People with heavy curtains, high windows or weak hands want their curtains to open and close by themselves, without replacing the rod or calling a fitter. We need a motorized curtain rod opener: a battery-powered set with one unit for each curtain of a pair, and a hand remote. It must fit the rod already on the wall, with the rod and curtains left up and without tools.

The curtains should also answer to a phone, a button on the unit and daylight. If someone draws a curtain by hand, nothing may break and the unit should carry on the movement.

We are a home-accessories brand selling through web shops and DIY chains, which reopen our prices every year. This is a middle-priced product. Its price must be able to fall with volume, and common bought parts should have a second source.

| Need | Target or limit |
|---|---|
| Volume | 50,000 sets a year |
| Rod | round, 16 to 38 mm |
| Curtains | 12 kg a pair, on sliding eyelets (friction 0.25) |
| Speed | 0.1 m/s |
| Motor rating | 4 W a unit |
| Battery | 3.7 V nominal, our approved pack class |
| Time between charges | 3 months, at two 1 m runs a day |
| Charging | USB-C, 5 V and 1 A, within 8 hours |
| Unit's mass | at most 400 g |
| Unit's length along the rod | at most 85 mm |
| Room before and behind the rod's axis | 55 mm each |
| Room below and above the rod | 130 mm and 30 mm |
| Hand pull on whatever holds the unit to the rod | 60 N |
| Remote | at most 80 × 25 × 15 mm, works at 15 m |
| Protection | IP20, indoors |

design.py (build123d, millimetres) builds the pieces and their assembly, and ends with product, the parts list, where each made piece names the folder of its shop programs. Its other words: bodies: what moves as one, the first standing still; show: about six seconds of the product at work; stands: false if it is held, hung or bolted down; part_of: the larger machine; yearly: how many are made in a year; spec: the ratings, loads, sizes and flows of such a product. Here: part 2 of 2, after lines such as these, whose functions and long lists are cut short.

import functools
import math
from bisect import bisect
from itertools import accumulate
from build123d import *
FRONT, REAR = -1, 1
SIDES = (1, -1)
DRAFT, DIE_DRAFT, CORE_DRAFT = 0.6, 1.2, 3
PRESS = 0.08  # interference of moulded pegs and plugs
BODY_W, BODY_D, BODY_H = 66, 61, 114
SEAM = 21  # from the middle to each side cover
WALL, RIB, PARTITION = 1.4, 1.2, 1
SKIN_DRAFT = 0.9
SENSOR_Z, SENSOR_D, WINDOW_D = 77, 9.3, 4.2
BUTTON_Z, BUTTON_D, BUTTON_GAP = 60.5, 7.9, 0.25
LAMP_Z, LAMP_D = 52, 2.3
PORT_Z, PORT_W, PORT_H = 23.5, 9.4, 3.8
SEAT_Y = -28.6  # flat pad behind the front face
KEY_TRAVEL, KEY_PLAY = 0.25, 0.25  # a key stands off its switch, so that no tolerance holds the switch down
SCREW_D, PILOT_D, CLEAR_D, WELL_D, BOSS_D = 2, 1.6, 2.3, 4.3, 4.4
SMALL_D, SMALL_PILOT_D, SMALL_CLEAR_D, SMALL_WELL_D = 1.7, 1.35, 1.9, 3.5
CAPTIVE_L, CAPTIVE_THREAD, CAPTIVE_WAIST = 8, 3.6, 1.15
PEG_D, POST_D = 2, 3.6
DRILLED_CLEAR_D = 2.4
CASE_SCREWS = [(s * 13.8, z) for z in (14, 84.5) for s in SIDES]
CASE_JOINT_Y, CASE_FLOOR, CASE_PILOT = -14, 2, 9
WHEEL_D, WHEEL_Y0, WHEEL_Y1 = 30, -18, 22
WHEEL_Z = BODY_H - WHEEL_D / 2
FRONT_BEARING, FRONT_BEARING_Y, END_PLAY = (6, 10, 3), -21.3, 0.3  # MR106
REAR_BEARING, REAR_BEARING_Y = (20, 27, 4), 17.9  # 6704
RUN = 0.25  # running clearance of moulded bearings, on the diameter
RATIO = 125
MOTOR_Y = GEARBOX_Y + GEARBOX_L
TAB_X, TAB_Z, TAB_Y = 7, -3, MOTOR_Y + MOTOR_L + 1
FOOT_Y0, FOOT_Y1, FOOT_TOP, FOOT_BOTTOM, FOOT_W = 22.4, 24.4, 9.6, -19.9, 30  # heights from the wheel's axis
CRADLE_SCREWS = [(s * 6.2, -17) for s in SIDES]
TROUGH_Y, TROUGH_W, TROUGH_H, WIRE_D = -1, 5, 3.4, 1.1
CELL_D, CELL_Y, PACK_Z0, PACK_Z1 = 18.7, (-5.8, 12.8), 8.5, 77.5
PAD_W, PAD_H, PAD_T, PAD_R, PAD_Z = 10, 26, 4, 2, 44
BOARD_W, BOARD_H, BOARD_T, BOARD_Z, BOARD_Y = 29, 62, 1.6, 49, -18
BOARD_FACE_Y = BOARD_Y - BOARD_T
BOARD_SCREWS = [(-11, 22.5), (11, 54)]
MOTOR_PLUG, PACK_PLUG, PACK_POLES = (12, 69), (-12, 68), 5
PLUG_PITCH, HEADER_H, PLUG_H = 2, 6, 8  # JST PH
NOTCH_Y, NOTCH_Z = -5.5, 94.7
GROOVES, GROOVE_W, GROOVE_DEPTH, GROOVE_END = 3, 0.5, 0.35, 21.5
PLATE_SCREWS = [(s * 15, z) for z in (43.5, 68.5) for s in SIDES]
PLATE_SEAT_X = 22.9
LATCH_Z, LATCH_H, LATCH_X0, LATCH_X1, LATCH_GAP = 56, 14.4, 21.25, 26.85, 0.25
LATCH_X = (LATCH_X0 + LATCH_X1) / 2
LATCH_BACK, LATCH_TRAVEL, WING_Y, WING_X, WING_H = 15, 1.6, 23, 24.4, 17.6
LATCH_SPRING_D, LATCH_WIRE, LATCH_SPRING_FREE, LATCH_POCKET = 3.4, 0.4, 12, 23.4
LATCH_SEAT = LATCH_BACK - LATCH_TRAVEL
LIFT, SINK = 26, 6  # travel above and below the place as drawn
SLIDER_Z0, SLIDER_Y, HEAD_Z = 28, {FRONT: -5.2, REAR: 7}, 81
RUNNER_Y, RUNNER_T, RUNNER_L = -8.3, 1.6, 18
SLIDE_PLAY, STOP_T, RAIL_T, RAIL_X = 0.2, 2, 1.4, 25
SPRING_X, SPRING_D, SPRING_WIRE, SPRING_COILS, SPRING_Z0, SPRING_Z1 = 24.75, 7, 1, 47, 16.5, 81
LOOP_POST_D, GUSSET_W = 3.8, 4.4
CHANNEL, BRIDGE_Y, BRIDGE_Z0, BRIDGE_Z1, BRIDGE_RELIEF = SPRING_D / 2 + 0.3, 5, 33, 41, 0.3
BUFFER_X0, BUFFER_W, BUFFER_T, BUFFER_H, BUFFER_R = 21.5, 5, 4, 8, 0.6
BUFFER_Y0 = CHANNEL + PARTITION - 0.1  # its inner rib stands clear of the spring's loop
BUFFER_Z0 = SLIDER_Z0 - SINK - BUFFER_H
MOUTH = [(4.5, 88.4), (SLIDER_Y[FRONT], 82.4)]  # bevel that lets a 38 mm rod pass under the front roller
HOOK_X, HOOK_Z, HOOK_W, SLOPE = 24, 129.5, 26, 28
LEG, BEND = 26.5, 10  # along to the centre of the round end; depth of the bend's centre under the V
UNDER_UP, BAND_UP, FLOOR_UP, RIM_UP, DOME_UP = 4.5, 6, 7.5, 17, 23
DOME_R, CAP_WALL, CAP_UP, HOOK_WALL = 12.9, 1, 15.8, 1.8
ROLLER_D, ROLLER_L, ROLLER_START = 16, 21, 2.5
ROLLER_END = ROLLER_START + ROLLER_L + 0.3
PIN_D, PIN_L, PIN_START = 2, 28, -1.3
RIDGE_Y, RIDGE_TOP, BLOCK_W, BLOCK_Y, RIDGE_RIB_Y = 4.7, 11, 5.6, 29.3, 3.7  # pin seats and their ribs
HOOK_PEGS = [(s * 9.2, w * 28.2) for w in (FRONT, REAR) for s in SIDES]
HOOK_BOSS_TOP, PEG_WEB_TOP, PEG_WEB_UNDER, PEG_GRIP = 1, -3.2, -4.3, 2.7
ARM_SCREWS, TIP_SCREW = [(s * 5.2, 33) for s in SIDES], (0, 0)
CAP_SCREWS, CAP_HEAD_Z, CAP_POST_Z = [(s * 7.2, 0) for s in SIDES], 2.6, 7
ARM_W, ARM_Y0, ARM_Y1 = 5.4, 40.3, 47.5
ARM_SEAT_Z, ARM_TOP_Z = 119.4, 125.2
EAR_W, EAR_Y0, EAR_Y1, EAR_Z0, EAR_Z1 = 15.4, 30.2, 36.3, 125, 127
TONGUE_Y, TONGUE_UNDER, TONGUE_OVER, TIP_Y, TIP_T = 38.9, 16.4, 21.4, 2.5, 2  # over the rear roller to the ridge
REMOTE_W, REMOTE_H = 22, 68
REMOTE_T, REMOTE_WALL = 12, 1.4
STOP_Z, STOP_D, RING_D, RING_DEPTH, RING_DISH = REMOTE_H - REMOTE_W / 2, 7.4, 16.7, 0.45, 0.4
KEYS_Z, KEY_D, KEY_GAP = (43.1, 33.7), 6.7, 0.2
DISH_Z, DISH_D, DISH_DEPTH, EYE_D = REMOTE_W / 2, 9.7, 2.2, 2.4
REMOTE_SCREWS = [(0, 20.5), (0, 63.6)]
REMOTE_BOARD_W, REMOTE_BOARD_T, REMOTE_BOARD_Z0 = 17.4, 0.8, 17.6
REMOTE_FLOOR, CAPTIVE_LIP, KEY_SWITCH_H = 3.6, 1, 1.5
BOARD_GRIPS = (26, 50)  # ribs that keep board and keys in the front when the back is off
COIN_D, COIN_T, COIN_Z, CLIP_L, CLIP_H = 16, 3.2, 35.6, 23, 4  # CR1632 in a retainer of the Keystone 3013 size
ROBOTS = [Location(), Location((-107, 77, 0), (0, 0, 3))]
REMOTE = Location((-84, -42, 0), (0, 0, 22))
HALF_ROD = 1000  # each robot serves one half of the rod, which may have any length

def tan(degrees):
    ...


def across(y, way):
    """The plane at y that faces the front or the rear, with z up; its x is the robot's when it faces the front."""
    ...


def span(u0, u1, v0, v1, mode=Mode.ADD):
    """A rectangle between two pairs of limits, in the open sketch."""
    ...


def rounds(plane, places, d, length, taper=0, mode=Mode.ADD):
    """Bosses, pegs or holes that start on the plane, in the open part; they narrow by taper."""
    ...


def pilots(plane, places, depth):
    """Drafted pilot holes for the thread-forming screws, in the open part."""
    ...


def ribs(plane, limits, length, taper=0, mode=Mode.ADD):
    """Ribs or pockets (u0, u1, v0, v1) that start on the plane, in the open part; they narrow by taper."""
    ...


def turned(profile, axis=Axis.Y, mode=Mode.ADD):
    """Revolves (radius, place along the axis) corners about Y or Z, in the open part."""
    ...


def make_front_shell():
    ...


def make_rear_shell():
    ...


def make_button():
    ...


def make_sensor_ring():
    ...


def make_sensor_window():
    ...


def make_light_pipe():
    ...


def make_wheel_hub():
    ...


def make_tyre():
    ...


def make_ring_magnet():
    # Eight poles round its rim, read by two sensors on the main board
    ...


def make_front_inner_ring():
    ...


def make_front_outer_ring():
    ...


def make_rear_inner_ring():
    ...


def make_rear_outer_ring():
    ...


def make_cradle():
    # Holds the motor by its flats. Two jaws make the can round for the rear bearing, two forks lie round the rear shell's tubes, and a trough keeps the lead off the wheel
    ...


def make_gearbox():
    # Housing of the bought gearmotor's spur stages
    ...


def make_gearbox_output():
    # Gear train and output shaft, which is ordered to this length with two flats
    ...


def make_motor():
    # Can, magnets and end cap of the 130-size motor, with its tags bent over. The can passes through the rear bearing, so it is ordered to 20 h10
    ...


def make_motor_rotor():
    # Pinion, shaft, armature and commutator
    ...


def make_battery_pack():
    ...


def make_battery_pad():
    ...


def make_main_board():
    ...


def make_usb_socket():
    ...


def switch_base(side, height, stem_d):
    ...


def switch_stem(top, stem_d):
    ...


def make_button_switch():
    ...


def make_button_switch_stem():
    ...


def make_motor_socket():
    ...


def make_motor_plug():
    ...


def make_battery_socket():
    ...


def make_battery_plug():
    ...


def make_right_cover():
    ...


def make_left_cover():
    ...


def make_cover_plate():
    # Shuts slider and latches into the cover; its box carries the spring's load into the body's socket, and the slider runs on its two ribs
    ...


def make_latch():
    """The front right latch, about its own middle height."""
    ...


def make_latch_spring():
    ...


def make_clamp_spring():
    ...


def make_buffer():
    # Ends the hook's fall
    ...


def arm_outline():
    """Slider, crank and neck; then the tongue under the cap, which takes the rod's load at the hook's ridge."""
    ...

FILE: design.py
@functools.cache
def arm_casting():
    """The right arm and its slider, in one piece, before it is drilled."""
    inner, outer, tab = Plane.YZ.offset(-ARM_W / 2), Plane.YZ.offset(ARM_W / 2), Plane.YZ.offset(1.9 - ARM_W / 2)
    rail, channel = SLIDER_Y[REAR] - 0.06, CHANNEL + 0.15
    with BuildPart() as arm:
        extrude(inner * arm_outline(), amount=ARM_W, dir=(1, 0, 0))
        draft(arm.faces().sort_by(Axis.X)[1:-1], inner, DIE_DRAFT)
        # Ears for the hook
        for s in SIDES:
            ribs(Plane.YZ, [(EAR_Y0 + 0.1, EAR_Y1, EAR_Z0 - 0.05, EAR_Z1 + 0.05)], s * EAR_W / 2, DRAFT)
        # The spring's channel and post, the bridge between the legs, the runner, and the groove for the cover's rear rail
        ribs(outer, [(-channel, channel, SLIDER_Z0 - 1, SPRING_Z1 + 0.3)], -ARM_W, CORE_DRAFT, Mode.SUBTRACT)
        ribs(tab, [(-CHANNEL, CHANNEL, SPRING_Z1 - 1, MOUTH[0][1] + 1)], ARM_W, -CORE_DRAFT, Mode.SUBTRACT)
        rounds(tab, [(0, SPRING_Z1 + LOOP_POST_D / 2 + 0.15)], LOOP_POST_D, ARM_W - 1.9, DIE_DRAFT)
        ribs(inner, [(-BRIDGE_Y, BRIDGE_Y, BRIDGE_Z0, BRIDGE_Z1)], -1.8, DIE_DRAFT)
        ribs(inner.offset(-BRIDGE_RELIEF), [(-2.2, 2.2, BRIDGE_Z0 - 1, BRIDGE_Z1 + 1)], 1, -45, Mode.SUBTRACT)
        ribs(inner, [(RUNNER_Y, SLIDER_Y[FRONT] + 0.5, SLIDER_Z0, SLIDER_Z0 + RUNNER_L)], RUNNER_T, DIE_DRAFT)
        ribs(Plane.YZ.offset(RAIL_X - SLIDE_PLAY - HOOK_X), [(rail, rail + RAIL_T + 0.7, HEAD_Z - 1, NOTCH_Z)], ARM_W / 2, -DIE_DRAFT, Mode.SUBTRACT)
    return arm.part


@functools.cache
def make_right_arm():
    with BuildPart() as arm:
        add(arm_casting())
        # Screw holes
        rounds(Plane.XY.offset(EAR_Z0 - 1), ARM_SCREWS, DRILLED_CLEAR_D, 4, mode=Mode.SUBTRACT)
        rounds(Plane.XY.offset(HOOK_Z + RIDGE_TOP - 1), [TIP_SCREW], DRILLED_CLEAR_D, 4, mode=Mode.SUBTRACT)
    return arm.part


def make_left_arm():
    with BuildPart() as arm:
        add(make_right_arm().mirror(Plane.YZ))
    return arm.part


# ---------------------------------------------------------------- hooks


def on_leg(along, up, way=REAR):
    """(y, z) of a point on the hook's front or rear leg."""
    sin, cos = math.sin(math.radians(SLOPE)), math.cos(math.radians(SLOPE))
    return way * (along * cos + up * sin), up * cos - along * sin


def down(z):
    return Plane((0, 0, z), x_dir=(-1, 0, 0), z_dir=(0, 0, -1))


def leg_plane(along, up=0, way=REAR):
    """The plane across a leg; it looks down the leg, and its y is up."""
    return Plane((0, *on_leg(along, up, way)), x_dir=(-way, 0, 0), z_dir=(0, *on_leg(1, 0, way)))


def bent(half):
    """Half a section (x, up), carried over the hook's ridge, down both legs and round their ends."""
    start = BEND * tan(SLOPE)
    whole = leg_plane(start) * (half + half.mirror(Plane.YZ))
    with BuildPart() as hook:
        extrude(whole, amount=LEG - start, dir=(0, *on_leg(1, 0)))
        revolve(leg_plane(LEG) * half, Axis((0, *on_leg(LEG, 0)), (0, *on_leg(0, -1))), 180)
        mirror(about=Plane.XZ)
        revolve(whole, Axis((0, *on_leg(start, -BEND)), (1, 0, 0)), 2 * SLOPE)
    return hook.part


def pin_slots():
    """Slots that open downward, so that the rod presses the roller pins into the frame."""
    r, start, axis = (PIN_D - PRESS) / 2, PIN_START - 0.05, ROLLER_D / 2
    end = on_leg(PIN_START + PIN_L, axis + PIN_D / 2)[0]
    with BuildPart() as slots:
        with BuildSketch(leg_plane(start, axis)):
            Circle(r)
            span(-r, r, BAND_UP - axis - 3, 0)
        extrude(amount=PIN_L + 3)
        ribs(Plane.XY.offset(-20), [(-2, 2, 0, end)], 40, mode=Mode.INTERSECT)
        mirror(about=Plane.XZ)
    return slots.part


def roller_windows():
    """The openings in the frame's floor, and the faces of the pin seats beside the rollers' ends."""
    with BuildPart() as windows:
        for half, up in ((ROLLER_D / 2 + 0.35, FLOOR_UP + 1), (BLOCK_W / 2 + 1, DOME_UP)):
            with BuildSketch(Plane.YZ):
                Polygon((RIDGE_Y, 0), on_leg(ROLLER_END, 0), on_leg(ROLLER_END, up), (RIDGE_Y, on_leg(0, up)[1]), align=None)
            extrude(amount=half, both=True)
        mirror(about=Plane.XZ)
    return windows.part


def arm_notch():
    with BuildPart() as notch:
        ribs(Plane.XY.offset(ARM_SEAT_Z - 0.4 - HOOK_Z), [(-ARM_W / 2 - 0.25, ARM_W / 2 + 0.25, EAR_Y1 - 0.3, ARM_Y1)], 12, -DRAFT)
    return notch.part


def make_hook_frame():
    half = HOOK_W / 2
    with BuildSketch() as section:
        Polygon((0, BAND_UP), (half - 0.2, BAND_UP), (half, RIM_UP), (half - HOOK_WALL, RIM_UP), (half - HOOK_WALL - 0.15, FLOOR_UP), (0, FLOOR_UP), align=None)
        fillet(section.vertices().sort_by(Axis.X)[-1], 0.9)
    with BuildSketch() as inside:
        span(0, half - HOOK_WALL / 2, BAND_UP + 0.5, DOME_UP)
    # Pin seats, bosses and the ribs that tie them
    with BuildPart() as fittings:
        ribs(down(RIDGE_TOP), [(-BLOCK_W / 2, BLOCK_W / 2, -RIDGE_Y + 0.2, RIDGE_Y - 0.2)], 10, -DRAFT)
        ribs(down(RIDGE_TOP - 0.5), [(-half, half, y - RIB / 2, y + RIB / 2) for y in (RIDGE_RIB_Y, -RIDGE_RIB_Y)], 9, -DRAFT)
        rounds(down(CAP_POST_Z), CAP_SCREWS, BOSS_D + 0.6, 4, -DRAFT)
        for way in (FRONT, REAR):
            with BuildPart(mode=Mode.PRIVATE) as block:
                ribs(down(2), [(-BLOCK_W / 2, BLOCK_W / 2, way * 18, way * BLOCK_Y)], 14, -DRAFT)
                ribs(leg_plane(ROLLER_END - 1, 0, way), [(-half, half, 0, ROLLER_D / 2 + 2.8)], 15, mode=Mode.INTERSECT)
            add(block.part)
        rounds(down(HOOK_BOSS_TOP), HOOK_PEGS, BOSS_D, 14, -DRAFT)
        rounds(down(EAR_Z0 - HOOK_Z), ARM_SCREWS, BOSS_D, 8, -DRAFT)
        for (x0, y0), (x1, y1) in zip(ARM_SCREWS, HOOK_PEGS[2:]):
            with BuildSketch(down(EAR_Z0 - HOOK_Z - 0.2)):
                SlotCenterPoint(((x0 + x1) / 2, (y0 + y1) / 2), (x1, y1), 2)
            extrude(amount=8, taper=-DRAFT)
        add(bent(inside.sketch), mode=Mode.INTERSECT)
    with BuildPart() as frame:
        add(bent(section.sketch))
        add(fittings.part)
        add(roller_windows(), mode=Mode.SUBTRACT)
        add(pin_slots(), mode=Mode.SUBTRACT)
        add(arm_notch(), mode=Mode.SUBTRACT)
        rounds(down(HOOK_BOSS_TOP), HOOK_PEGS, PEG_D, HOOK_BOSS_TOP - PEG_WEB_TOP, DRAFT, Mode.SUBTRACT)
        rounds(down(PEG_WEB_UNDER), HOOK_PEGS, PEG_D, PEG_GRIP, mode=Mode.SUBTRACT)
        rounds(down(PEG_WEB_UNDER - PEG_GRIP), HOOK_PEGS, PEG_D, 3, -6, Mode.SUBTRACT)
        pilots(down(EAR_Z0 - HOOK_Z), ARM_SCREWS, 4.6)
        pilots(down(RIDGE_TOP), [TIP_SCREW], 4.6)
        rounds(down(CAP_POST_Z), CAP_SCREWS, CLEAR_D, 4, mode=Mode.SUBTRACT)
    return frame.part


def hook_pegs(start, length, taper=0):
    """Four pegs with lead-in tips, from z = start, in the open part."""
    plane, tip, d = Plane.XY.offset(start), math.copysign(0.5, length), PEG_D + PRESS
    rounds(plane, HOOK_PEGS, d, length - tip, taper)
    rounds(plane.offset(length - tip), HOOK_PEGS, d - 2 * abs(length - tip) * tan(taper), tip, 30)


def make_window_plate():
    half, window = HOOK_W / 2 - 1, ROLLER_D / 2 + 0.05
    y0, y1 = on_leg(ROLLER_START, 0)[0] - 0.3, on_leg(ROLLER_START + ROLLER_L, BAND_UP)[0] + 0.4
    with BuildSketch() as section:
        span(0, half, UNDER_UP, BAND_UP)
        fillet(section.vertices().group_by(Axis.X)[-1].sort_by(Axis.Y)[0], 0.9)
    with BuildSketch() as inside:
        span(0, half, UNDER_UP + 0.6, DOME_UP)
    with BuildSketch() as under_band:
        span(0, half, 0, BAND_UP)
    # Pegs, and saddles that hold the pins up in their slots
    with BuildPart() as fittings:
        hook_pegs(-12, 12 + PEG_WEB_UNDER - 0.2)
        under = ROLLER_D / 2 - PIN_D / 2 - 0.05
        level = lambda y: (under - y * math.sin(math.radians(SLOPE))) / math.cos(math.radians(SLOPE))
        with BuildSketch(Plane.YZ):
            for way in (FRONT, REAR):
                Polygon(*[(way * y, z) for y, z in ((y1 + 0.9, -12), (y1 + 3, -12), (y1 + 3, level(y1 + 3)), (y1 + 0.9, level(y1 + 0.9)))][::way], align=None)
        extrude(amount=PIN_D / 2 - 0.15, both=True)
        add(bent(inside.sketch), mode=Mode.INTERSECT)
    with BuildPart() as plate:
        add(bent(section.sketch))
        add(fittings.part)
        with BuildSketch(Plane.XY.offset(-15)):
            with Locations(*[(0, way * (y0 + y1) / 2) for way in (FRONT, REAR)]):
                RectangleRounded(2 * window, y1 - y0, 0.5)
        extrude(amount=25, mode=Mode.SUBTRACT)
        # Seats under the ridge for the two screws that clamp plate, frame and cap
        with BuildPart(mode=Mode.PRIVATE) as seats:
            rounds(Plane.XY.offset(CAP_HEAD_Z), CAP_SCREWS, BOSS_D, 3, -2)
            add(bent(under_band.sketch), mode=Mode.INTERSECT)
        add(seats.part)
        rounds(Plane.XY.offset(CAP_HEAD_Z), CAP_SCREWS, CLEAR_D, 3, mode=Mode.SUBTRACT)
    return plate.part


def dome(inset, bottom):
    """Half the cap's section, solid, from bottom up."""
    with BuildSketch() as section:
        with Locations((0, DOME_UP - DOME_R)):
            Circle(DOME_R - inset)
        span(0, HOOK_W / 2 - HOOK_WALL - 0.15, bottom, DOME_UP + 1, Mode.INTERSECT)
    return section.sketch


def make_domed_cap():
    # Posts, pegs and screw bosses
    with BuildPart() as posts:
        rounds(Plane.XY.offset(CAP_POST_Z), CAP_SCREWS, 4, 16, -DRAFT)
        rounds(Plane.XY.offset(HOOK_BOSS_TOP), HOOK_PEGS, 3.1, 10, -DRAFT)
        add(bent(dome(0.4, FLOOR_UP)), mode=Mode.INTERSECT)
        hook_pegs(HOOK_BOSS_TOP, PEG_WEB_TOP + 0.2 - HOOK_BOSS_TOP, DRAFT)
    with BuildSketch() as section:
        add(dome(0, CAP_UP))
        add(dome(CAP_WALL, CAP_UP - 1), mode=Mode.SUBTRACT)
    with BuildPart() as cap:
        add(bent(section.sketch))
        add(posts.part)
        pilots(Plane.XY.offset(CAP_POST_Z), CAP_SCREWS, 9.4)
    return cap.part


def make_roller():
    r, mid, lean = ROLLER_D / 2, ROLLER_L / 2, ROLLER_L / 2 * tan(SKIN_DRAFT)
    waist = (PIN_D + RUN * 0.7) / 2
    bore = waist + mid * tan(DRAFT)
    # Cored from both ends round a hub
    end = [(r - lean, 0.4), (r - lean - 0.4, 0), (r - 1.5, 0), (r - 1.5 - lean, mid - 0.8), (bore + 1.2 + lean, mid - 0.8), (bore + 1.2, 0), (bore + 0.3, 0), (bore, 0.3)]
    with BuildPart() as roller:
        turned([(r, mid), *end, (waist, mid), *[(x, ROLLER_L - z) for x, z in end[::-1]]], Axis.Z)
    return roller.part


# ---------------------------------------------------------------- remote


def remote_outline(inset):
    with BuildSketch() as outline:
        with Locations((0, REMOTE_H / 2)):
            SlotOverall(REMOTE_H - 2 * inset, REMOTE_W - 2 * inset, rotation=90)
    return outline.sketch


def remote_half(way, inset=0):
    """One half of the remote as a solid."""
    with BuildPart() as half:
        extrude(across(0, way) * remote_outline(inset), amount=REMOTE_T / 2 - inset, dir=(0, way, 0), taper=1)
        fillet(half.faces().sort_by(Axis.Y)[-1 if way == REAR else 0].edges(), 2 - inset)
    return half.part


def remote_dish():
    """The dish round the hanging hole."""
    radius = (DISH_D**2 / 4 + DISH_DEPTH**2) / (2 * DISH_DEPTH)
    with BuildPart() as dish:
        with Locations((0, -REMOTE_T / 2 + DISH_DEPTH - radius, DISH_Z)):
            Sphere(radius)
    return dish.part


def make_remote_front():
    face, inner = -REMOTE_T / 2, REMOTE_WALL - REMOTE_T / 2
    board = across(-REMOTE_BOARD_T, FRONT)
    with BuildPart() as shell:
        add(remote_half(FRONT))
        add(remote_half(FRONT, REMOTE_WALL), mode=Mode.SUBTRACT)
        # Bosses and the back of the dish
        rounds(board, REMOTE_SCREWS, 3.6, -inner - REMOTE_BOARD_T + 0.5, -1)
        rounds(across(0, FRONT), [(0, DISH_Z)], EYE_D + 2.6, -inner, -1)
        rounds(across(inner - 0.3, REAR), [(0, DISH_Z)], DISH_D + 2.6, DISH_DEPTH + 0.2, 45)
        grip, wall = (REMOTE_BOARD_W - PRESS) / 2, REMOTE_W / 2 - REMOTE_WALL / 2
        for z in BOARD_GRIPS:
            with BuildSketch(Plane.XY.offset(z)):
                for s in SIDES:
                    corners = (grip + 0.3, 0), (grip, -0.3), (grip, -REMOTE_BOARD_T), (grip - 0.6, -REMOTE_BOARD_T), (grip - 0.65, inner - 0.3), (wall - 0.6, inner - 0.3), (wall, -2), (wall, 0)
                    Polygon(*[(s * x, y) for x, y in corners][::s], align=None)
            extrude(amount=PARTITION / 2, both=True)
        rounds(board, REMOTE_SCREWS, SMALL_PILOT_D, 4.2, mode=Mode.SUBTRACT)
        add(remote_dish(), mode=Mode.SUBTRACT)
        fillet(shell.faces().sort_by(Axis.Y)[0].inner_wires()[0].edges(), 2.5)
        with BuildPart(mode=Mode.PRIVATE) as ring:  # the ring falls toward the stop key
            turned([(0, face), (RING_D / 2 - 1.5, face), (STOP_D / 2, face + RING_DISH), (0, face + RING_DISH)])
        add(ring.part.moved(Pos(0, 0, STOP_Z)), mode=Mode.SUBTRACT)
        rounds(across(0, FRONT), [(0, DISH_Z)], EYE_D, REMOTE_T, mode=Mode.SUBTRACT)
        with BuildSketch(across(face, REAR)):
            for z, d in ((STOP_Z, STOP_D), *((z, KEY_D) for z in KEYS_Z)):
                with Locations((0, z)):
                    Circle(d / 2 + KEY_GAP)
        extrude(amount=REMOTE_WALL, mode=Mode.SUBTRACT)
        with BuildSketch(across(face, REAR)):
            with Locations((0, STOP_Z)):
                Circle((RING_D + GROOVE_W) / 2)
                Circle((RING_D - GROOVE_W) / 2, mode=Mode.SUBTRACT)
        extrude(amount=RING_DEPTH, mode=Mode.SUBTRACT)
    return shell.part


def remote_wells():
    with BuildPart() as wells:
        rounds(across(REMOTE_FLOOR, REAR), REMOTE_SCREWS, SMALL_WELL_D, REMOTE_T / 2, -1)
    return wells.part


def make_remote_back():
    # The remote's back, with its locating tabs and screw wells
    depth, tab = REMOTE_T / 2 - REMOTE_WALL + 0.5, REMOTE_W / 2 - REMOTE_WALL - 0.1
    with BuildPart() as shell:
        add(remote_half(REAR))
        add(remote_half(REAR, REMOTE_WALL), mode=Mode.SUBTRACT)
        rounds(across(0, REAR), REMOTE_SCREWS, SMALL_WELL_D + 2.2, depth, -1)
        rounds(across(0, REAR), [(0, DISH_Z)], EYE_D + 2.6, depth, -1)
        ribs(across(0.5, REAR), [(-0.9, 0.9, REMOTE_SCREWS[1][1], REMOTE_H - 1)], depth - 1, -1)
        ribs(across(0, REAR), [(s * (tab - 1.2), s * (tab + 0.4), DISH_Z + 0.5, DISH_Z + 5) for s in SIDES], depth - 0.5, -1)
        ribs(across(0, FRONT), [(s * (tab - 1.2), s * tab, DISH_Z + 0.5, DISH_Z + 5) for s in SIDES], 1.5, 2)
        ribs(across(0.1, REAR), [(s * (COIN_D / 2 - 0.6), s * (tab + 0.4), z - 0.5, z + 0.5) for s in SIDES for z in (COIN_Z - 7, COIN_Z + 7)], depth - 0.4, -1)  # cage the cell, and back the board
        add(remote_wells(), mode=Mode.SUBTRACT)
        rounds(across(0, REAR), REMOTE_SCREWS, SMALL_CLEAR_D + 0.1, REMOTE_FLOOR - CAPTIVE_LIP, 1, Mode.SUBTRACT)
        rounds(across(0, REAR), REMOTE_SCREWS, SMALL_PILOT_D, REMOTE_FLOOR, mode=Mode.SUBTRACT)  # the screw's thread doesn't fall back through this lip
        rounds(across(0, REAR), [(0, DISH_Z)], EYE_D, REMOTE_T, -1, Mode.SUBTRACT)
    return shell.part


def key(d):
    r, face, inner = d / 2, -REMOTE_T / 2 - 0.3, REMOTE_WALL - REMOTE_T / 2
    end = -REMOTE_BOARD_T - KEY_SWITCH_H - KEY_PLAY
    with BuildPart() as cap:
        # Flange and stem
        turned([(0, face), (r, face), (r, inner), (r + 0.8, inner), (r + 0.8, inner + 0.9), (r - 1.2, inner + 0.9), (r - 1.3, inner), (1.1, inner),
                (1, end), (0, end)])
        fillet(cap.edges().filter_by(GeomType.CIRCLE).sort_by(Axis.Y)[0], 0.4)
    return cap.part


def make_stop_key():
    return key(STOP_D)


def make_small_key():
    return key(KEY_D)


def make_remote_board():
    # About the cell's centre
    half = REMOTE_BOARD_W / 2
    with BuildPart() as board:
        with BuildSketch():
            span(-half, half, REMOTE_BOARD_Z0 - COIN_Z, STOP_Z - COIN_Z)
            with Locations((0, STOP_Z - COIN_Z)):
                Circle(half)
            with Locations(*[(x, z - COIN_Z) for x, z in REMOTE_SCREWS]):
                Circle(SMALL_CLEAR_D / 2, mode=Mode.SUBTRACT)
        extrude(amount=REMOTE_BOARD_T)
    return board.part


def make_key_switch():
    return switch_base(5.1, 1.1, 2)


def make_key_switch_stem():
    return switch_stem(KEY_SWITCH_H, 2)


def make_coin_cell():
    with BuildPart() as cell:
        turned([(0, 0), (COIN_D / 2 - 1, 0), (COIN_D / 2, 0.6), (COIN_D / 2, COIN_T), (0, COIN_T)], Axis.Z)
    return cell.part


def make_cell_clip():
    # A soldered retainer for a 16 mm cell; the cell slides in from the side, under a spring finger
    t, half = 0.25, COIN_D / 2 + 0.1
    with BuildPart() as clip:
        ribs(Plane.XY, [(-5.5, 5.5, -half - t, half + t)], CLIP_H)
        ribs(Plane.XY, [(-2, 2, -CLIP_L / 2, CLIP_L / 2)], t)
        ribs(Plane.XY, [(-7, 7, -half, half)], CLIP_H - t, mode=Mode.SUBTRACT)
        ribs(Plane.XY.offset(COIN_T), [(-4, 3, -2.2, 2.2)], CLIP_H, mode=Mode.SUBTRACT)
        with BuildSketch(Plane.XZ):
            under = [(-4.5, CLIP_H - t), (-4, CLIP_H - t), (1, COIN_T - 0.3), (2.4, COIN_T)]
            Polygon(*under, *[(x, z + t) for x, z in under[::-1]], align=None)
        extrude(amount=1.8, both=True)
    return clip.part


# ---------------------------------------------------------------- standard parts


def tapping_screw(d, length):
    head = 0.95 * d
    with BuildPart() as screw:
        turned([(0, -length), (0.1 * d, -length), (d / 2, 0.8 * d - length), (d / 2, 0), (head, 0), (head, 0.48 * d), (0.65 * d, 0.83 * d), (0, 0.83 * d)], Axis.Z)
    return screw.part


def make_case_screw():
    return tapping_screw(SCREW_D, 10)


def make_short_screw():
    return tapping_screw(SCREW_D, 6)


def make_cap_screw():
    return tapping_screw(SCREW_D, 10)


def make_remote_screw():
    # Captive: its shank is waisted between head and thread
    r, head, start = SMALL_D / 2, 0.95 * SMALL_D, CAPTIVE_THREAD - CAPTIVE_L
    with BuildPart() as screw:
        turned([(0, -CAPTIVE_L), (r - 0.25, -CAPTIVE_L), (r, 0.3 - CAPTIVE_L), (r, start), (CAPTIVE_WAIST / 2, start), (CAPTIVE_WAIST / 2, 0), (head, 0), (head, 0.8), (1.1, 1.4), (0, 1.4)], Axis.Z)
    return screw.part


def make_roller_pin():
    r = PIN_D / 2
    with BuildPart() as pin:
        turned([(0, 0), (r - 0.2, 0), (r, 0.2), (r, PIN_L - 0.2), (r - 0.2, PIN_L), (0, PIN_L)], Axis.Z)
    return pin.part


# ---------------------------------------------------------------- where each copy lies in one robot


def facing(point, way):
    """A place whose z looks that way."""
    return Location(Plane(point, z_dir=way))


def on_board(x, z):
    return Location(across(BOARD_FACE_Y, FRONT)) * Pos(x, z)


def behind_board(x, z):
    return Location(across(BOARD_Y, REAR)) * Pos(-x, z)


HOME, AXLE = Location(), Pos(0, 0, WHEEL_Z)
FLANKS = [HOME, Rot(0, 0, 180)]  # right, left
HOOKS = [Pos(s * HOOK_X, 0, HOOK_Z) for s in SIDES]
LEGS = [(s, way) for s in SIDES for way in (FRONT, REAR)]

PLACES = {
    "Front shell": [HOME],
    "Rear shell": [HOME],
    "Case screw": [*[facing((x, CASE_JOINT_Y + CASE_FLOOR, z), (0, 1, 0)) for x, z in CASE_SCREWS], *[AXLE * facing((x, FOOT_Y1 + CASE_FLOOR, z), (0, 1, 0)) for x, z in CRADLE_SCREWS]],
    "Button": [Pos(0, 0, BUTTON_Z)],
    "Sensor ring": [Pos(0, 0, SENSOR_Z)],
    "Sensor window": [Pos(0, 0, SENSOR_Z)],
    "Light pipe": [Pos(0, 0, LAMP_Z)],
    **{name: [AXLE] for name in ("Wheel hub", "Tyre", "Ring magnet", "Cradle", "Gearbox", "Gearbox output", "Motor", "Motor rotor")},
    **{f"{end} {ring} ring": [AXLE * facing((0, y, 0), (0, 1, 0))] for end, y in (("Front", FRONT_BEARING_Y), ("Rear", REAR_BEARING_Y)) for ring in ("inner", "outer")},
    "Battery pack": [Pos(0, 0, PACK_Z0)],
    "Battery pad": [behind_board(0, PAD_Z)],
    "Main board": [on_board(0, BOARD_Z) * Pos(0, 0, -BOARD_T)],
    "USB socket": [on_board(0, PORT_Z)],
    "Button switch": [on_board(0, BUTTON_Z)],
    "Button switch stem": [on_board(0, BUTTON_Z)],
    **{name: [behind_board(*MOTOR_PLUG)] for name in ("Motor socket", "Motor plug")},
    **{name: [behind_board(*PACK_PLUG) * Rot(0, 0, 180)] for name in ("Battery socket", "Battery plug")},
    "Right cover": [HOME],
    "Left cover": [HOME],
    "Cover plate": FLANKS,
    "Latch": [Pos(0, 0, LATCH_Z) * Rot(180 * (way == REAR), 180 * (s < 0), 0) for s, way in LEGS],
    "Latch spring": [facing((s * LATCH_X, way * LATCH_SEAT, LATCH_Z), (0, way, 0)) for s, way in LEGS],
    "Buffer": [Location(across(BUFFER_Y0, REAR)) * Pos(-s * (BUFFER_X0 + BUFFER_W / 2), BUFFER_Z0 + BUFFER_H / 2) for s in SIDES],
    "Clamp spring": [Pos(s * SPRING_X, 0, SPRING_Z0) for s in SIDES],
    "Right arm": [Pos(HOOK_X, 0, 0)],
    "Left arm": [Pos(-HOOK_X, 0, 0)],
    "Hook frame": HOOKS,
    "Window plate": HOOKS,
    "Domed cap": HOOKS,
    "Cap screw": [hook * facing((x, y, CAP_HEAD_Z), (0, 0, -1)) for hook in HOOKS for x, y in CAP_SCREWS],
    "Roller": [hook * Location(leg_plane(ROLLER_START, ROLLER_D / 2, way)) for hook in HOOKS for way in (FRONT, REAR)],
    "Roller pin": [hook * Location(leg_plane(PIN_START, ROLLER_D / 2, way)) for hook in HOOKS for way in (FRONT, REAR)],
    "Short screw": [
        *[behind_board(x, z) for x, z in BOARD_SCREWS],
        *[facing((s * PLATE_SEAT_X, y, z), (-s, 0, 0)) for s in SIDES for y, z in PLATE_SCREWS],
        *[hook * Pos(x, y, z) for hook in HOOKS for (x, y), z in zip((*ARM_SCREWS, TIP_SCREW), (EAR_Z1 - HOOK_Z, EAR_Z1 - HOOK_Z, RIDGE_TOP + TIP_T))],
    ],
}
FOR_BOARD, FOR_PLATE, FOR_HOOK = (0, 1), ((2, 3, 4, 5), (6, 7, 8, 9)), ((10, 11, 12), (13, 14, 15))  # which short screws go where
REMOTE_KEYS = {"stop": STOP_Z, "open": KEYS_Z[0], "close": KEYS_Z[1]}
KEY_SWITCHES = [REMOTE * Location(across(-REMOTE_BOARD_T, FRONT)) * Pos(0, z) for z in REMOTE_KEYS.values()]
COIN = REMOTE * Location(across(0, REAR)) * Pos(0, COIN_Z)


def in_both(name, piece):
    return [robot * place * piece for robot in ROBOTS for place in PLACES[name]]


if __name__ == "__main__":
    small_key, key_switch, key_stem, remote_screw = make_small_key(), make_key_switch(), make_key_switch_stem(), make_remote_screw()
    assembly = Compound(children=[
        *in_both("Front shell", make_front_shell()),  # Front shell
        *in_both("Rear shell", make_rear_shell()),  # Rear shell
        *in_both("Case screw", make_case_screw()),  # Case screw
        *in_both("Button", make_button()),  # Button
        *in_both("Sensor ring", make_sensor_ring()),  # Sensor ring
        *in_both("Sensor window", make_sensor_window()),  # Sensor window
        *in_both("Light pipe", make_light_pipe()),  # Light pipe
        *in_both("Wheel hub", make_wheel_hub()),  # Wheel hub
        *in_both("Tyre", make_tyre()),  # Tyre
        *in_both("Ring magnet", make_ring_magnet()),  # Ring magnet
        *in_both("Front inner ring", make_front_inner_ring()),  # Front inner ring
        *in_both("Front outer ring", make_front_outer_ring()),  # Front outer ring
        *in_both("Rear inner ring", make_rear_inner_ring()),  # Rear inner ring
        *in_both("Rear outer ring", make_rear_outer_ring()),  # Rear outer ring
        *in_both("Cradle", make_cradle()),  # Cradle
        *in_both("Gearbox", make_gearbox()),  # Gearbox
        *in_both("Gearbox output", make_gearbox_output()),  # Gearbox output
        *in_both("Motor", make_motor()),  # Motor
        *in_both("Motor rotor", make_motor_rotor()),  # Motor rotor
        *in_both("Battery pack", make_battery_pack()),  # Battery pack
        *in_both("Battery pad", make_battery_pad()),  # Battery pad
        *in_both("Main board", make_main_board()),  # Main board
        *in_both("USB socket", make_usb_socket()),  # USB socket
        *in_both("Button switch", make_button_switch()),  # Button switch
        *in_both("Button switch stem", make_button_switch_stem()),  # Button switch stem
        *in_both("Motor socket", make_motor_socket()),  # Motor socket
        *in_both("Motor plug", make_motor_plug()),  # Motor plug
        *in_both("Battery socket", make_battery_socket()),  # Battery socket
        *in_both("Battery plug", make_battery_plug()),  # Battery plug
        *in_both("Right cover", make_right_cover()),  # Right cover
        *in_both("Left cover", make_left_cover()),  # Left cover
        *in_both("Cover plate", make_cover_plate()),  # Cover plate
        *in_both("Latch", make_latch()),  # Latch
        *in_both("Latch spring", make_latch_spring()),  # Latch spring
        *in_both("Buffer", make_buffer()),  # Buffer
        *in_both("Clamp spring", make_clamp_spring()),  # Clamp spring
        *in_both("Right arm", make_right_arm()),  # Right arm
        *in_both("Left arm", make_left_arm()),  # Left arm
        *in_both("Hook frame", make_hook_frame()),  # Hook frame
        *in_both("Window plate", make_window_plate()),  # Window plate
        *in_both("Domed cap", make_domed_cap()),  # Domed cap
        *in_both("Cap screw", make_cap_screw()),  # Cap screw
        *in_both("Roller", make_roller()),  # Roller
        *in_both("Roller pin", make_roller_pin()),  # Roller pin
        *in_both("Short screw", make_short_screw()),  # Short screw
        REMOTE * make_remote_front(),  # Remote front-1
        REMOTE * make_remote_back(),  # Remote back-1
        REMOTE * Pos(0, 0, STOP_Z) * make_stop_key(),  # Stop key-1
        *[REMOTE * Pos(0, 0, z) * small_key for z in KEYS_Z],  # Small key
        REMOTE * Location(across(0, FRONT)) * Pos(0, COIN_Z) * make_remote_board(),  # Remote board-1
        *[place * key_switch for place in KEY_SWITCHES],  # Key switch
        *[place * key_stem for place in KEY_SWITCHES],  # Key switch stem
        COIN * make_cell_clip(),  # Cell clip-1
        COIN * make_coin_cell(),  # Coin cell-1
        *[REMOTE * facing((x, REMOTE_FLOOR, z), (0, 1, 0)) * remote_screw for x, z in REMOTE_SCREWS],  # Remote screw
    ])


# ---------------------------------------------------------------- how it holds, moves and goes together

WHITE = "#f4f4f5 plastic"
GEARMOTOR = "spur gearbox 20D, 125:1, 20 x 17.7 mm, 0.35 N m, with its 130-size DC motor 10 V 4 W, can sized to 20 h10"
SPEED = 100  # mm a second along the rod
WHEEL_TURN = 360 / (math.pi * WHEEL_D)  # degrees for each mm along the rod
ROLLER_TURN = 360 / (math.pi * ROLLER_D)
BEND_R, LEAD_Z = 3.4, 28  # the leads' least bend, and where the pack's lead leaves it


def lift_for(rod):
    """How far the hooks rise on a rod of that diameter."""
    return BODY_H + rod / 2 * (1 + 1 / math.cos(math.radians(SLOPE))) - HOOK_Z


def made(name, material, finish=WHITE, **more):
    return {name: {"folder": name.lower().replace(" ", "_"), "material": material, "finish": finish, **more}}


def bought(name, what, material, finish, grams, **more):
    return {name: {"bought": what, "material": material, "finish": finish, "grams": grams, **more}}


def key_facts(name, on, at, axis, cap, shell, stem, base):
    """A key that takes up its play and then presses its switch, whose spring brings both back."""
    slide, switch = {"type": "slide", "on": on, "at": at, "axis": axis}, f"{name} switch"
    return {
        "bodies": {name: [cap], switch: [stem]},
        "joints": [{**slide, "name": name, "moves": name, "range": [0, KEY_PLAY + KEY_TRAVEL], "holds_by": "hand"},
                   {**slide, "name": switch, "moves": switch, "range": [0, KEY_TRAVEL], "holds_by": [stem, base]}],
        "followers": [{"joint": switch, "between": [stem, cap], "toward": -1}],
        "stops": [{"joint": name, "at": 0, "between": [cap, shell]}, {"joint": switch, "at": KEY_TRAVEL, "between": [stem, base]}],
    }


def robot_facts(n):
    """Bodies, joins, joints, springs, cables and order of assembly of robot n."""
    place = ROBOTS[n - 1]
    at = lambda *point: [round(v, 3) for v in (place * Pos(*point)).position]
    way = lambda *vector: [round(v, 5) for v in (place * Pos(*vector)).position - place.position]
    one = lambda name, k=0: f"{name}-{(n - 1) * len(PLACES[name]) + k + 1}"
    some = lambda name, ks=None: [one(name, k) for k in ks or range(len(PLACES[name]))]
    each = lambda *names: [copy for name in names for copy in some(name)]
    put = lambda copies, start=None, travel=0: {"put": copies, **({"from": way(*start), "travel": travel} if start else {})}
    fore, aft, up = (0, -1, 0), (0, 1, 0), (0, 0, 1)
    robot, wheel, rotor = (f"{name} {n}" for name in ("robot", "wheel", "rotor"))
    facts = {
        "bodies": {
            robot: each("Front shell", "Rear shell", "Case screw", "Sensor ring", "Sensor window", "Light pipe", "Front outer ring", "Rear inner ring", "Cradle", "Gearbox", "Motor",
                        "Battery pack", "Battery pad", "Main board", "USB socket", "Button switch", "Motor socket", "Motor plug", "Battery socket", "Battery plug")
            + some("Short screw", FOR_BOARD),
            wheel: each("Wheel hub", "Tyre", "Ring magnet", "Front inner ring", "Rear outer ring", "Gearbox output"),
            rotor: each("Motor rotor"),
        },
        "joins": [
            *[[one(name), one("Front shell"), "press"] for name in ("Sensor ring", "Light pipe", "Front outer ring")],  # each with the board or the hub behind it
            [one("Sensor window"), one("Sensor ring"), "glue"],
            [one("Tyre"), one("Wheel hub"), "overmould"],
            [one("Ring magnet"), one("Wheel hub"), "glue"],
            *[[one(name), one("Wheel hub"), "press"] for name in ("Gearbox output", "Front inner ring", "Rear outer ring")],  # two flats on the shaft carry the torque
            *[[one(name), one("Cradle"), "press"] for name in ("Motor", "Rear inner ring")],  # the can's flats carry it back into the cradle
            *[[one(name), one("Main board"), "solder"] for name in ("USB socket", "Button switch", "Motor socket", "Battery socket")],
            *[[one(f"{name} plug"), one(f"{name} socket"), "press"] for name in ("Motor", "Battery")],  # keyed plugs with a friction lock, pulled by hand
            *[[one("Battery pad"), one(name), "glue"] for name in ("Main board", "Battery pack")],  # adhesive on both faces
        ],
        "joints": [
            {"name": f"travel {n}", "type": "slide", "on": "room", "moves": robot, "at": at(0, 0, BODY_H), "axis": way(SIDES[n - 1], 0, 0), "range": [0, HALF_ROD], "hosted": True},
            {"name": wheel, "type": "hinge", "on": robot, "moves": wheel, "at": at(0, REAR_BEARING_Y + REAR_BEARING[2] / 2, WHEEL_Z), "axis": way(0, -SIDES[n - 1], 0)},
            {"name": rotor, "type": "hinge", "on": robot, "moves": rotor, "at": at(0, MOTOR_Y, WHEEL_Z), "axis": way(0, -SIDES[n - 1], 0)},
        ],
        "stops": [],
        "couples": [{"follows": rotor, "drive": wheel, "ratio": RATIO, "between": each("Motor rotor", "Gearbox output"), "unit": True}],
        # At 12 V the gearmotor gives 0.2 N m at 126 mm/s and 0.43 A, and 0.3 N m at 111 mm/s and 0.58 A; the bridge's limit, 0.77 A, sets the peak.
        # The springs press the tyre with 41 N on a rod of 16 mm, 47 N on 19, 60 N on 25 and 87 N on 38. Rollers, tyre and bearings take 2 to 4.4 N, which leaves 15.6 N of pull.
        # A robot so draws 6 kg on sliding eyelets (friction 0.25), its half of a 12 kg curtain, or all 12 kg on rolling rings.
        # The controller takes 0.62 A, or 0.33 N m, for a stall. At a friction of 0.7 the tyre grips up to 0.43 N m on the thinnest rod, and so past the peak on every rod.
        # On a thin and dusty rod (0.5) it grips with 20.5 N; there the controller stops at the step in current and speed, or at its count.
        "drives": [{"joint": wheel, "by": each("Motor", "Motor rotor"), "rated": 0.3, "peak": 0.4, "speed": round(SPEED * WHEEL_TURN)}],
        "springs": [],
        "order": [
            {"group": f"board {n}", "steps": [
                put(each("Main board")),
                put(each("USB socket"), fore, 10),
                put(each("Button switch", "Button switch stem"), fore, 10),
                put(each("Motor socket", "Battery socket", "Battery pad"), aft, 10)]},
            {"group": f"sensor {n}", "steps": [put(each("Sensor ring")), put(each("Sensor window"), aft, 15)]},
            {"group": f"wheel {n}", "steps": [
                put(each("Wheel hub")),
                {"put": each("Tyre"), "in_place": "poured"},  # the tyre is injected round the hub
                put(each("Ring magnet"), aft, 45),
                put(each("Front inner ring", "Front outer ring"), fore, 6)]},
            {"group": f"drive {n}", "steps": [
                put(each("Cradle")),
                put(each("Rear inner ring", "Rear outer ring"), fore, 30),
                put(each("Gearbox", "Gearbox output", "Motor", "Motor rotor"), fore, 35),
                put([f"@wheel {n}"], fore, 48)]},
            # All that has a lead goes into the front shell, which lies on its face; the rear shell closes over it, and its tubes find the cradle's forks
            {"group": f"body {n}", "steps": [
                put(each("Front shell")),
                put([f"@sensor {n}"], aft, 35),
                put(each("Light pipe", "Button"), aft, 35),
                put([f"@board {n}"], aft, 35),
                put(some("Short screw", FOR_BOARD), aft, 30),
                put([f"@drive {n}"], aft, 28),
                put(each("Motor plug", "Battery plug"), aft, 20),
                put(each("Battery pack"), aft, 45),
                put(each("Rear shell"), aft, 48),
                put(each("Case screw"), aft, 55)]},
        ],
    }
    so_far = f"body {n}"
    for k, (s, side) in enumerate(zip(SIDES, ("right", "left"))):
        cover, hook, pair = f"{side} cover {n}", f"{side} hook {n}", (2 * k, 2 * k + 1)
        shell, arm, frame, buffer = one(f"{side.title()} cover"), one(f"{side.title()} arm"), one("Hook frame", k), one("Buffer", k)
        out, inward = (s, 0, 0), (-s, 0, 0)
        latches = [f"{side} {end} latch {n}" for end in ("front", "rear")]
        rollers = [f"{side} {end} roller {n}" for end in ("front", "rear")]
        facts["bodies"][cover] = [shell, buffer, one("Cover plate", k), one("Clamp spring", k), *some("Latch spring", pair), *some("Short screw", FOR_PLATE[k])]
        facts["bodies"][hook] = [arm, frame, one("Window plate", k), one("Domed cap", k), *some("Roller pin", pair), *some("Cap screw", pair), *some("Short screw", FOR_HOOK[k])]
        # The cap screws clamp plate, frame and cap; pegs hold their ends. The plate shuts the pins in. The buffer is wedged between two ribs, with a drop of glue.
        facts["joins"] += [[one("Window plate", k), frame, "press"], [one("Domed cap", k), frame, "press"], *[[pin, frame, "press"] for pin in some("Roller pin", pair)], [buffer, shell, "glue"]]
        facts["joints"] += [
            {"name": cover, "type": "slide", "on": robot, "moves": cover, "at": at(s * SEAM, 0, LATCH_Z), "axis": way(*out), "range": [0, 12], "comes_out": True,
             "after": dict.fromkeys(latches, LATCH_TRAVEL), "holds_by": [one("Latch", pair[0]), one("Front shell")]},
            # Off the rod the spring draws the hook on down to its buffer, so that it keeps 7.5 mm in hand on the thinnest rod
            {"name": hook, "type": "slide", "on": cover, "moves": hook, "at": at(s * HOOK_X, 0, SLIDER_Z0 + RUNNER_L / 2), "axis": way(*up), "range": [-SINK, LIFT]},
        ]
        facts["stops"] += [{"joint": cover, "at": 0, "between": [shell, one("Front shell")]}, {"joint": hook, "at": -SINK, "between": [arm, buffer]},
                           {"joint": hook, "at": LIFT, "between": [arm, shell]}]
        facts["springs"].append({"copy": one("Clamp spring", k), "from": [cover, at(s * SPRING_X, 0, SPRING_Z0)], "to": [hook, at(s * SPRING_X, 0, SPRING_Z1)]})
        for j, w, latch, roller in zip(pair, (FRONT, REAR), latches, rollers):
            y, z = on_leg(ROLLER_START + ROLLER_L / 2, ROLLER_D / 2, w)
            facts["bodies"].update({latch: [one("Latch", j)], roller: [one("Roller", j)]})
            facts["joints"] += [
                {"name": latch, "type": "slide", "on": cover, "moves": latch, "at": at(s * LATCH_X, w * WING_Y, LATCH_Z), "axis": way(0, -w, 0), "range": [0, LATCH_TRAVEL]},
                {"name": roller, "type": "hinge", "on": hook, "moves": roller, "at": at(s * HOOK_X, y, HOOK_Z + z), "axis": way(0, *(w * SIDES[n - 1] * v for v in on_leg(1, 0, w)))},
            ]
            facts["stops"] += [{"joint": latch, "at": end, "between": [one("Latch", j), shell]} for end in (0, LATCH_TRAVEL)]
            facts["springs"].append({"copy": one("Latch spring", j), "from": [cover, at(s * LATCH_X, w * LATCH_SEAT, LATCH_Z)], "to": [latch, at(s * LATCH_X, w * LATCH_POCKET, LATCH_Z)]})
            facts["order"] += [
                {"group": roller, "steps": [put([one("Roller", j)]), put([one("Roller pin", j)], (0, *on_leg(1, 0, w)), 30)]},
                {"group": latch, "steps": [put([one("Latch", j)]), put([one("Latch spring", j)], (0, -w, 0), 12)]},
            ]
        facts["order"] += [
            {"group": hook, "steps": [
                put([frame]),
                *[put([f"@{roller}"], (0, *on_leg(0, -1, w)), 25) for w, roller in zip((FRONT, REAR), rollers)],
                put([one("Window plate", k)], (0, 0, -1), 25),
                {"put": [arm], "path": [way(0, *on_leg(0, 7.8)), way(0, *on_leg(60, 0))]},
                put(some("Short screw", FOR_HOOK[k]), up, 20),
                put([one("Domed cap", k)], up, 20),
                put(some("Cap screw", pair), (0, 0, -1), 20),
                put([one("Clamp spring", k)], out, 10)]},
            # The rails are filled with damping grease (10 Pa s), which slows a hook that is let go to under 1 m/s
            {"group": cover, "steps": [
                put([shell]),
                put([buffer], inward, 10),
                put([f"@{hook}"], inward, 20),
                *[put([f"@{latch}"], inward, 15) for latch in latches],
                put([one("Cover plate", k)], inward, 12),
                put(some("Short screw", FOR_PLATE[k]), inward, 15)]},
            # The barbs' ramps push the latches aside as cover and body meet
            {"group": f"{so_far} with {side} side", "steps": [
                put([f"@{cover}"]),
                {**put([f"@{so_far}"], inward, 20), "aside": {one("Latch", j): way(0, -w * LATCH_TRAVEL, 0) for j, w in zip(pair, (FRONT, REAR))}}]},
        ]
        so_far += f" with {side} side"
    facts["order"].append(put([f"@{so_far}"], up, 160))
    # The motor's lead lies in the cradle's trough and crosses the pack's top; the pack's lead runs straight up beside it. Neither has a loop.
    down_, mouth, leads = (0, 0, -1), BOARD_Y + PLUG_H, []
    x, z = MOTOR_PLUG
    for s, colour in zip(SIDES, ("red", "black")):
        side, level, lane = s * (WIRE_D / 2 + 0.01), WHEEL_Z + FOOT_BOTTOM + WIRE_D, z - s * PLUG_PITCH / 2
        y = TROUGH_Y - BEND_R - 0.6 + s * 0.6
        leads.append((colour, [((s * TAB_X, TAB_Y, WHEEL_Z + TAB_Z), down_), ((side, FOOT_Y1 + BEND_R, level + BEND_R + 1), down_), ((side, FOOT_Y1, level), fore), ((side, TROUGH_Y, level), fore),
                               ((BEND_R + 0.6, y, level), (1, 0, 0)), ((x - BEND_R, y, level), (1, 0, 0)), ((x, y, level - BEND_R), down_), ((x, y, lane + BEND_R + 0.6), down_), ((x, mouth, lane), fore)]))
    x, z = PACK_PLUG
    for k, colour in zip(range(-2, 3), ("red", "black", "yellow", "black", "red")):
        lane, start, y = z + k * PLUG_PITCH, sum(CELL_Y) / 2 + k * 1.3, mouth + BEND_R + (k + 2) * 1.3
        leads.append((colour, [((-8, start, LEAD_Z), (-1, 0, 0)), ((x, start, LEAD_Z + 4), up), ((x, y, LEAD_Z + 27), up), ((x, y, lane - (y - mouth)), up), ((x, mouth, lane), fore)]))
    facts["cables"] = [{"d": WIRE_D, "finish": f"{colour} plastic", "through": [[robot, at(*p), way(*d)] for p, d in path]} for colour, path in leads]
    return [facts, key_facts(f"button {n}", robot, at(0, SEAT_Y, BUTTON_Z), way(*aft), *each("Button", "Front shell", "Button switch stem", "Button switch"))]


def remote_facts():
    at = lambda *point: [round(v, 3) for v in (REMOTE * Pos(*point)).position]
    aft, aside = ([round(v, 5) for v in axis] for axis in (Plane(REMOTE).y_dir, Plane(REMOTE).x_dir))
    fore = [-v for v in aft]
    keys = [(f"{name} key", z, cap, f"Key switch-{k}", f"Key switch stem-{k}") for k, ((name, z), cap) in enumerate(zip(REMOTE_KEYS.items(), ("Stop key-1", "Small key-1", "Small key-2")), 1)]
    facts = {
        "bodies": {"room": ["Remote front-1"]},
        "joins": [["Coin cell-1", "Cell clip-1", "clamp"], ["Remote board-1", "Remote front-1", "press"], *[[part, "Remote board-1", "solder"] for part in ("Cell clip-1", *(base for *_, base, stem in keys))]],
        "order": [
            {"group": "remote board", "steps": [
                {"put": ["Remote board-1"]},
                *[{"put": [base, stem], "from": fore, "travel": 8} for *_, base, stem in keys],
                {"put": ["Cell clip-1"], "from": aft, "travel": 8},
                {"put": ["Coin cell-1"], "from": aside, "travel": 20}]},
            {"put": ["Remote front-1"]},
            {"put": [cap for _, _, cap, _, _ in keys], "from": aft, "travel": 10},
            {"put": ["@remote board"], "from": aft, "travel": 10},
            {"put": ["Remote back-1"], "from": aft, "travel": 10},
            {"put": ["Remote screw-1", "Remote screw-2"], "from": aft, "travel": 12},
        ],
    }
    return [facts, *[key_facts(name, "room", at(0, -REMOTE_T / 2, z), aft, cap, "Remote front-1", stem, base) for name, z, cap, base, stem in keys]]


def on_rod(diameter):
    return {f"{side} hook {n}": round(lift_for(diameter), 1) for side in ("right", "left") for n in (1, 2)}


def run_to(mm):
    """Both robots so far from the middle of the rod, with their wheels and rollers rolling on it."""
    turns = {"travel": 1, "wheel": WHEEL_TURN, **{f"{side} {end} roller": ROLLER_TURN for side in ("right", "left") for end in ("front", "rear")}}
    return {f"{name} {n}": round(mm * rate) for name, rate in turns.items() for n in (1, 2)}


FACTS = [*remote_facts(), *robot_facts(1), *robot_facts(2)]
SHOW_RUN = 150

product = {
    "name": "Curtain robot set: two rod carriages and a remote",
    "yearly": 50000,
    "pieces": {
        **made("Front shell", "ABS"),
        **made("Rear shell", "ABS"),
        **made("Button", "ABS"),
        **made("Sensor ring", "ABS", "#0c0c0c plastic"),
        **made("Sensor window", "PC", "#5a5a5e plastic"),
        **made("Light pipe", "PC", "#202022 plastic"),
        **made("Wheel hub", "PA6-GF30"),
        **made("Tyre", "TPU", "#e8e8e8 plastic"),
        **made("Cradle", "acetal (POM)"),
        **made("Battery pad", "foam", "black foam"),
        **made("Main board", "FR4", "green"),
        **made("Right cover", "ABS"),
        **made("Left cover", "ABS"),
        **made("Cover plate", "PA6-GF30"),
        **made("Latch", "ABS"),
        **made("Latch spring", "spring steel", "steel"),
        **made("Buffer", "rubber NBR", "black rubber"),
        **made("Clamp spring", "spring steel", "steel"),
        **made("Right arm", "aluminium A380", "#e4e4e6 paint"),
        **made("Left arm", "aluminium A380", "#e4e4e6 paint"),
        **made("Hook frame", "PC-ABS"),
        **made("Window plate", "ABS"),
        **made("Domed cap", "ABS"),
        **made("Roller", "acetal (POM)", "#e4e4e6 plastic"),
        **made("Remote front", "ABS"),
        **made("Remote back", "ABS"),
        **made("Stop key", "ABS"),
        **made("Small key", "ABS"),
        **made("Remote board", "FR4", "green"),
        **bought("Ring magnet", "bonded NdFeB ring magnet 23 x 21 x 4, 8 poles", "steel", "blackened steel", 1.6),
        **bought("Front inner ring", "ball bearing MR106-ZZ, 6 x 10 x 3", "steel", "steel", 0.2),
        **bought("Front outer ring", "ball bearing MR106-ZZ, 6 x 10 x 3", "steel", "steel", 0.5),
        **bought("Rear inner ring", "ball bearing 6704-ZZ, 20 x 27 x 4", "steel", "steel", 1.9),
        **bought("Rear outer ring", "ball bearing 6704-ZZ, 20 x 27 x 4", "steel", "steel", 3.6),
        **bought("Gearbox", GEARMOTOR, "steel", "zinc steel", 13),
        **bought("Gearbox output", GEARMOTOR, "steel", "steel", 11),
        **bought("Motor", GEARMOTOR, "steel", "zinc steel", 13),
        **bought("Motor rotor", GEARMOTOR, "copper", "copper", 7),
        **bought("Battery pack", "lithium-ion battery pack, two 18650 cells in parallel, 3.7 V 4000 mAh, with protection circuit and thermistor", "steel", "#2a62c8 plastic", 92),
        **bought("USB socket", "USB-C receptacle, vertical, 10 mm high, 5 V 3 A", "steel", "blackened steel", 0.9),
        **bought("Button switch", "tactile switch 6 x 6 x 5, 1.6 N", "PA6", "black plastic", 0.2),
        **bought("Button switch stem", "tactile switch 6 x 6 x 5, 1.6 N", "PA6", "black plastic", 0.05),
        **bought("Motor socket", "JST PH header B2B-PH-K, 2 A", "PA6", "#e8e2cc plastic", 0.15),
        **bought("Motor plug", "JST PH plug PHR-2, 2 A", "PA6", "white plastic", 0.15),
        **bought("Battery socket", "JST PH header B5B-PH-K, keyed, 2 A a contact, 4 A on two", "PA6", "#e8e2cc plastic", 0.3),
        **bought("Battery plug", "JST PH plug PHR-5, keyed, 2 A a contact, 4 A on two", "PA6", "white plastic", 0.3),
        **bought("Key switch", "tactile switch 5.1 x 5.1 x 1.5, 1.6 N", "steel", "steel", 0.06),
        **bought("Key switch stem", "tactile switch 5.1 x 5.1 x 1.5, 1.6 N", "brass", "brass", 0.02),
        **bought("Cell clip", "coin cell retainer clip, 16 mm, 4 mm high, surface mount", "phosphor bronze", "nickel", 0.6, flexible=True),
        **bought("Coin cell", "CR1632 coin cell 3 V", "steel", "steel", 1.8),
        **bought("Remote screw", "captive thread-forming pan head screw 1.7 x 8, waisted, blunt point", "steel", "zinc steel", 0.15,
                 threads=[{"male": True, "d": SMALL_D, "pitch": -0.64, "from": [0, 0, CAPTIVE_THREAD - CAPTIVE_L], "to": [0, 0, -CAPTIVE_L]}]),
        "Case screw": {"bought": "TAPPING 2x10"},
        "Short screw": {"bought": "TAPPING 2x6"},
        "Cap screw": {"bought": "TAPPING 2x10"},
        "Roller pin": {"bought": "ISO2338 2x28"},
    },
    "bodies": {name: copies for facts in FACTS for name, copies in facts["bodies"].items()},
    # Rails: USB-C 5 V, 1 A -> charger, 0.8 A -> resettable fuse, 3.5 A -> pack, 3.7 V, on the five-pole plug (two contacts each for plus and minus, one for the thermistor).
    # Pack -> regulator, 3 V, 20 mA: Bluetooth controller, button, indicators, light sensor, buzzer and the wheel's two magnetic sensors, all on the main board.
    # Pack, 2.2 A running at full load and 3.5 A at the peak when it is down to 3.3 V -> step-up converter, 12 V -> bridge of four MOSFETs, 30 V 4 A, limited to 0.77 A -> motor, on the two-pole plug.
    # A suppressor holds that rail under 15 V when the curtain is drawn by hand and the motor generates; the sensors wake the controller, which drives on that way.
    # The sensors give 16 counts a turn, 5.9 mm each, with their direction, also when the curtain is drawn by hand; each end of the rod resets the count.
    # The controller shorts the motor through the bridge, then shuts the converter off, at the stop key, the button, the set count, a stall or the end of its run time. There is no other brake.
    # The buzzer is heard through the gap round the wheel; the pack's plug goes in one way only.
    # Remote: its own cell, 3 V, 8 mA while it sends.
    **{word: [item for facts in FACTS for item in facts.get(word, [])] for word in ("cables", "joins", "joints", "stops", "followers", "couples", "drives", "springs", "order")},
    "show": [
        {"move": on_rod(38), "seconds": 0.9},
        {"move": on_rod(25), "seconds": 0.6},
        {"move": {"open key": KEY_PLAY + KEY_TRAVEL}, "seconds": 0.3},
        {"move": {"open key": 0, **run_to(SHOW_RUN)}, "seconds": SHOW_RUN / SPEED, "steady": True},
        {"move": {"close key": KEY_PLAY + KEY_TRAVEL}, "seconds": 0.5},
        {"move": {"close key": 0, **run_to(0)}, "seconds": SHOW_RUN / SPEED, "steady": True},
        {"move": dict.fromkeys(on_rod(25), 0), "seconds": 0.7},
    ],
    "stands": False,  # the robots hang on the rod, and the remote in a hand or on a nail
    "part_of": "curtain rod",  # the set is fitted to a rod of 16 to 38 mm that the customer already has
    "spec": {
        "grams": 694,  # estimated: 340 g a robot and 14 g for the remote
        "volts": 3.7, "watts": 4, "ip": 20,
        # A hand pulls a hook up against its stop; the wheel stalls at the end of the rod
        "loads": [{"on": "Hook frame-1", "newtons": 60, "way": [0, 0, 1], "at": [HOOK_X, 0, HOOK_Z + BAND_UP]}, {"joint": "wheel 1", "newton_metres": 0.4}],
    },
}
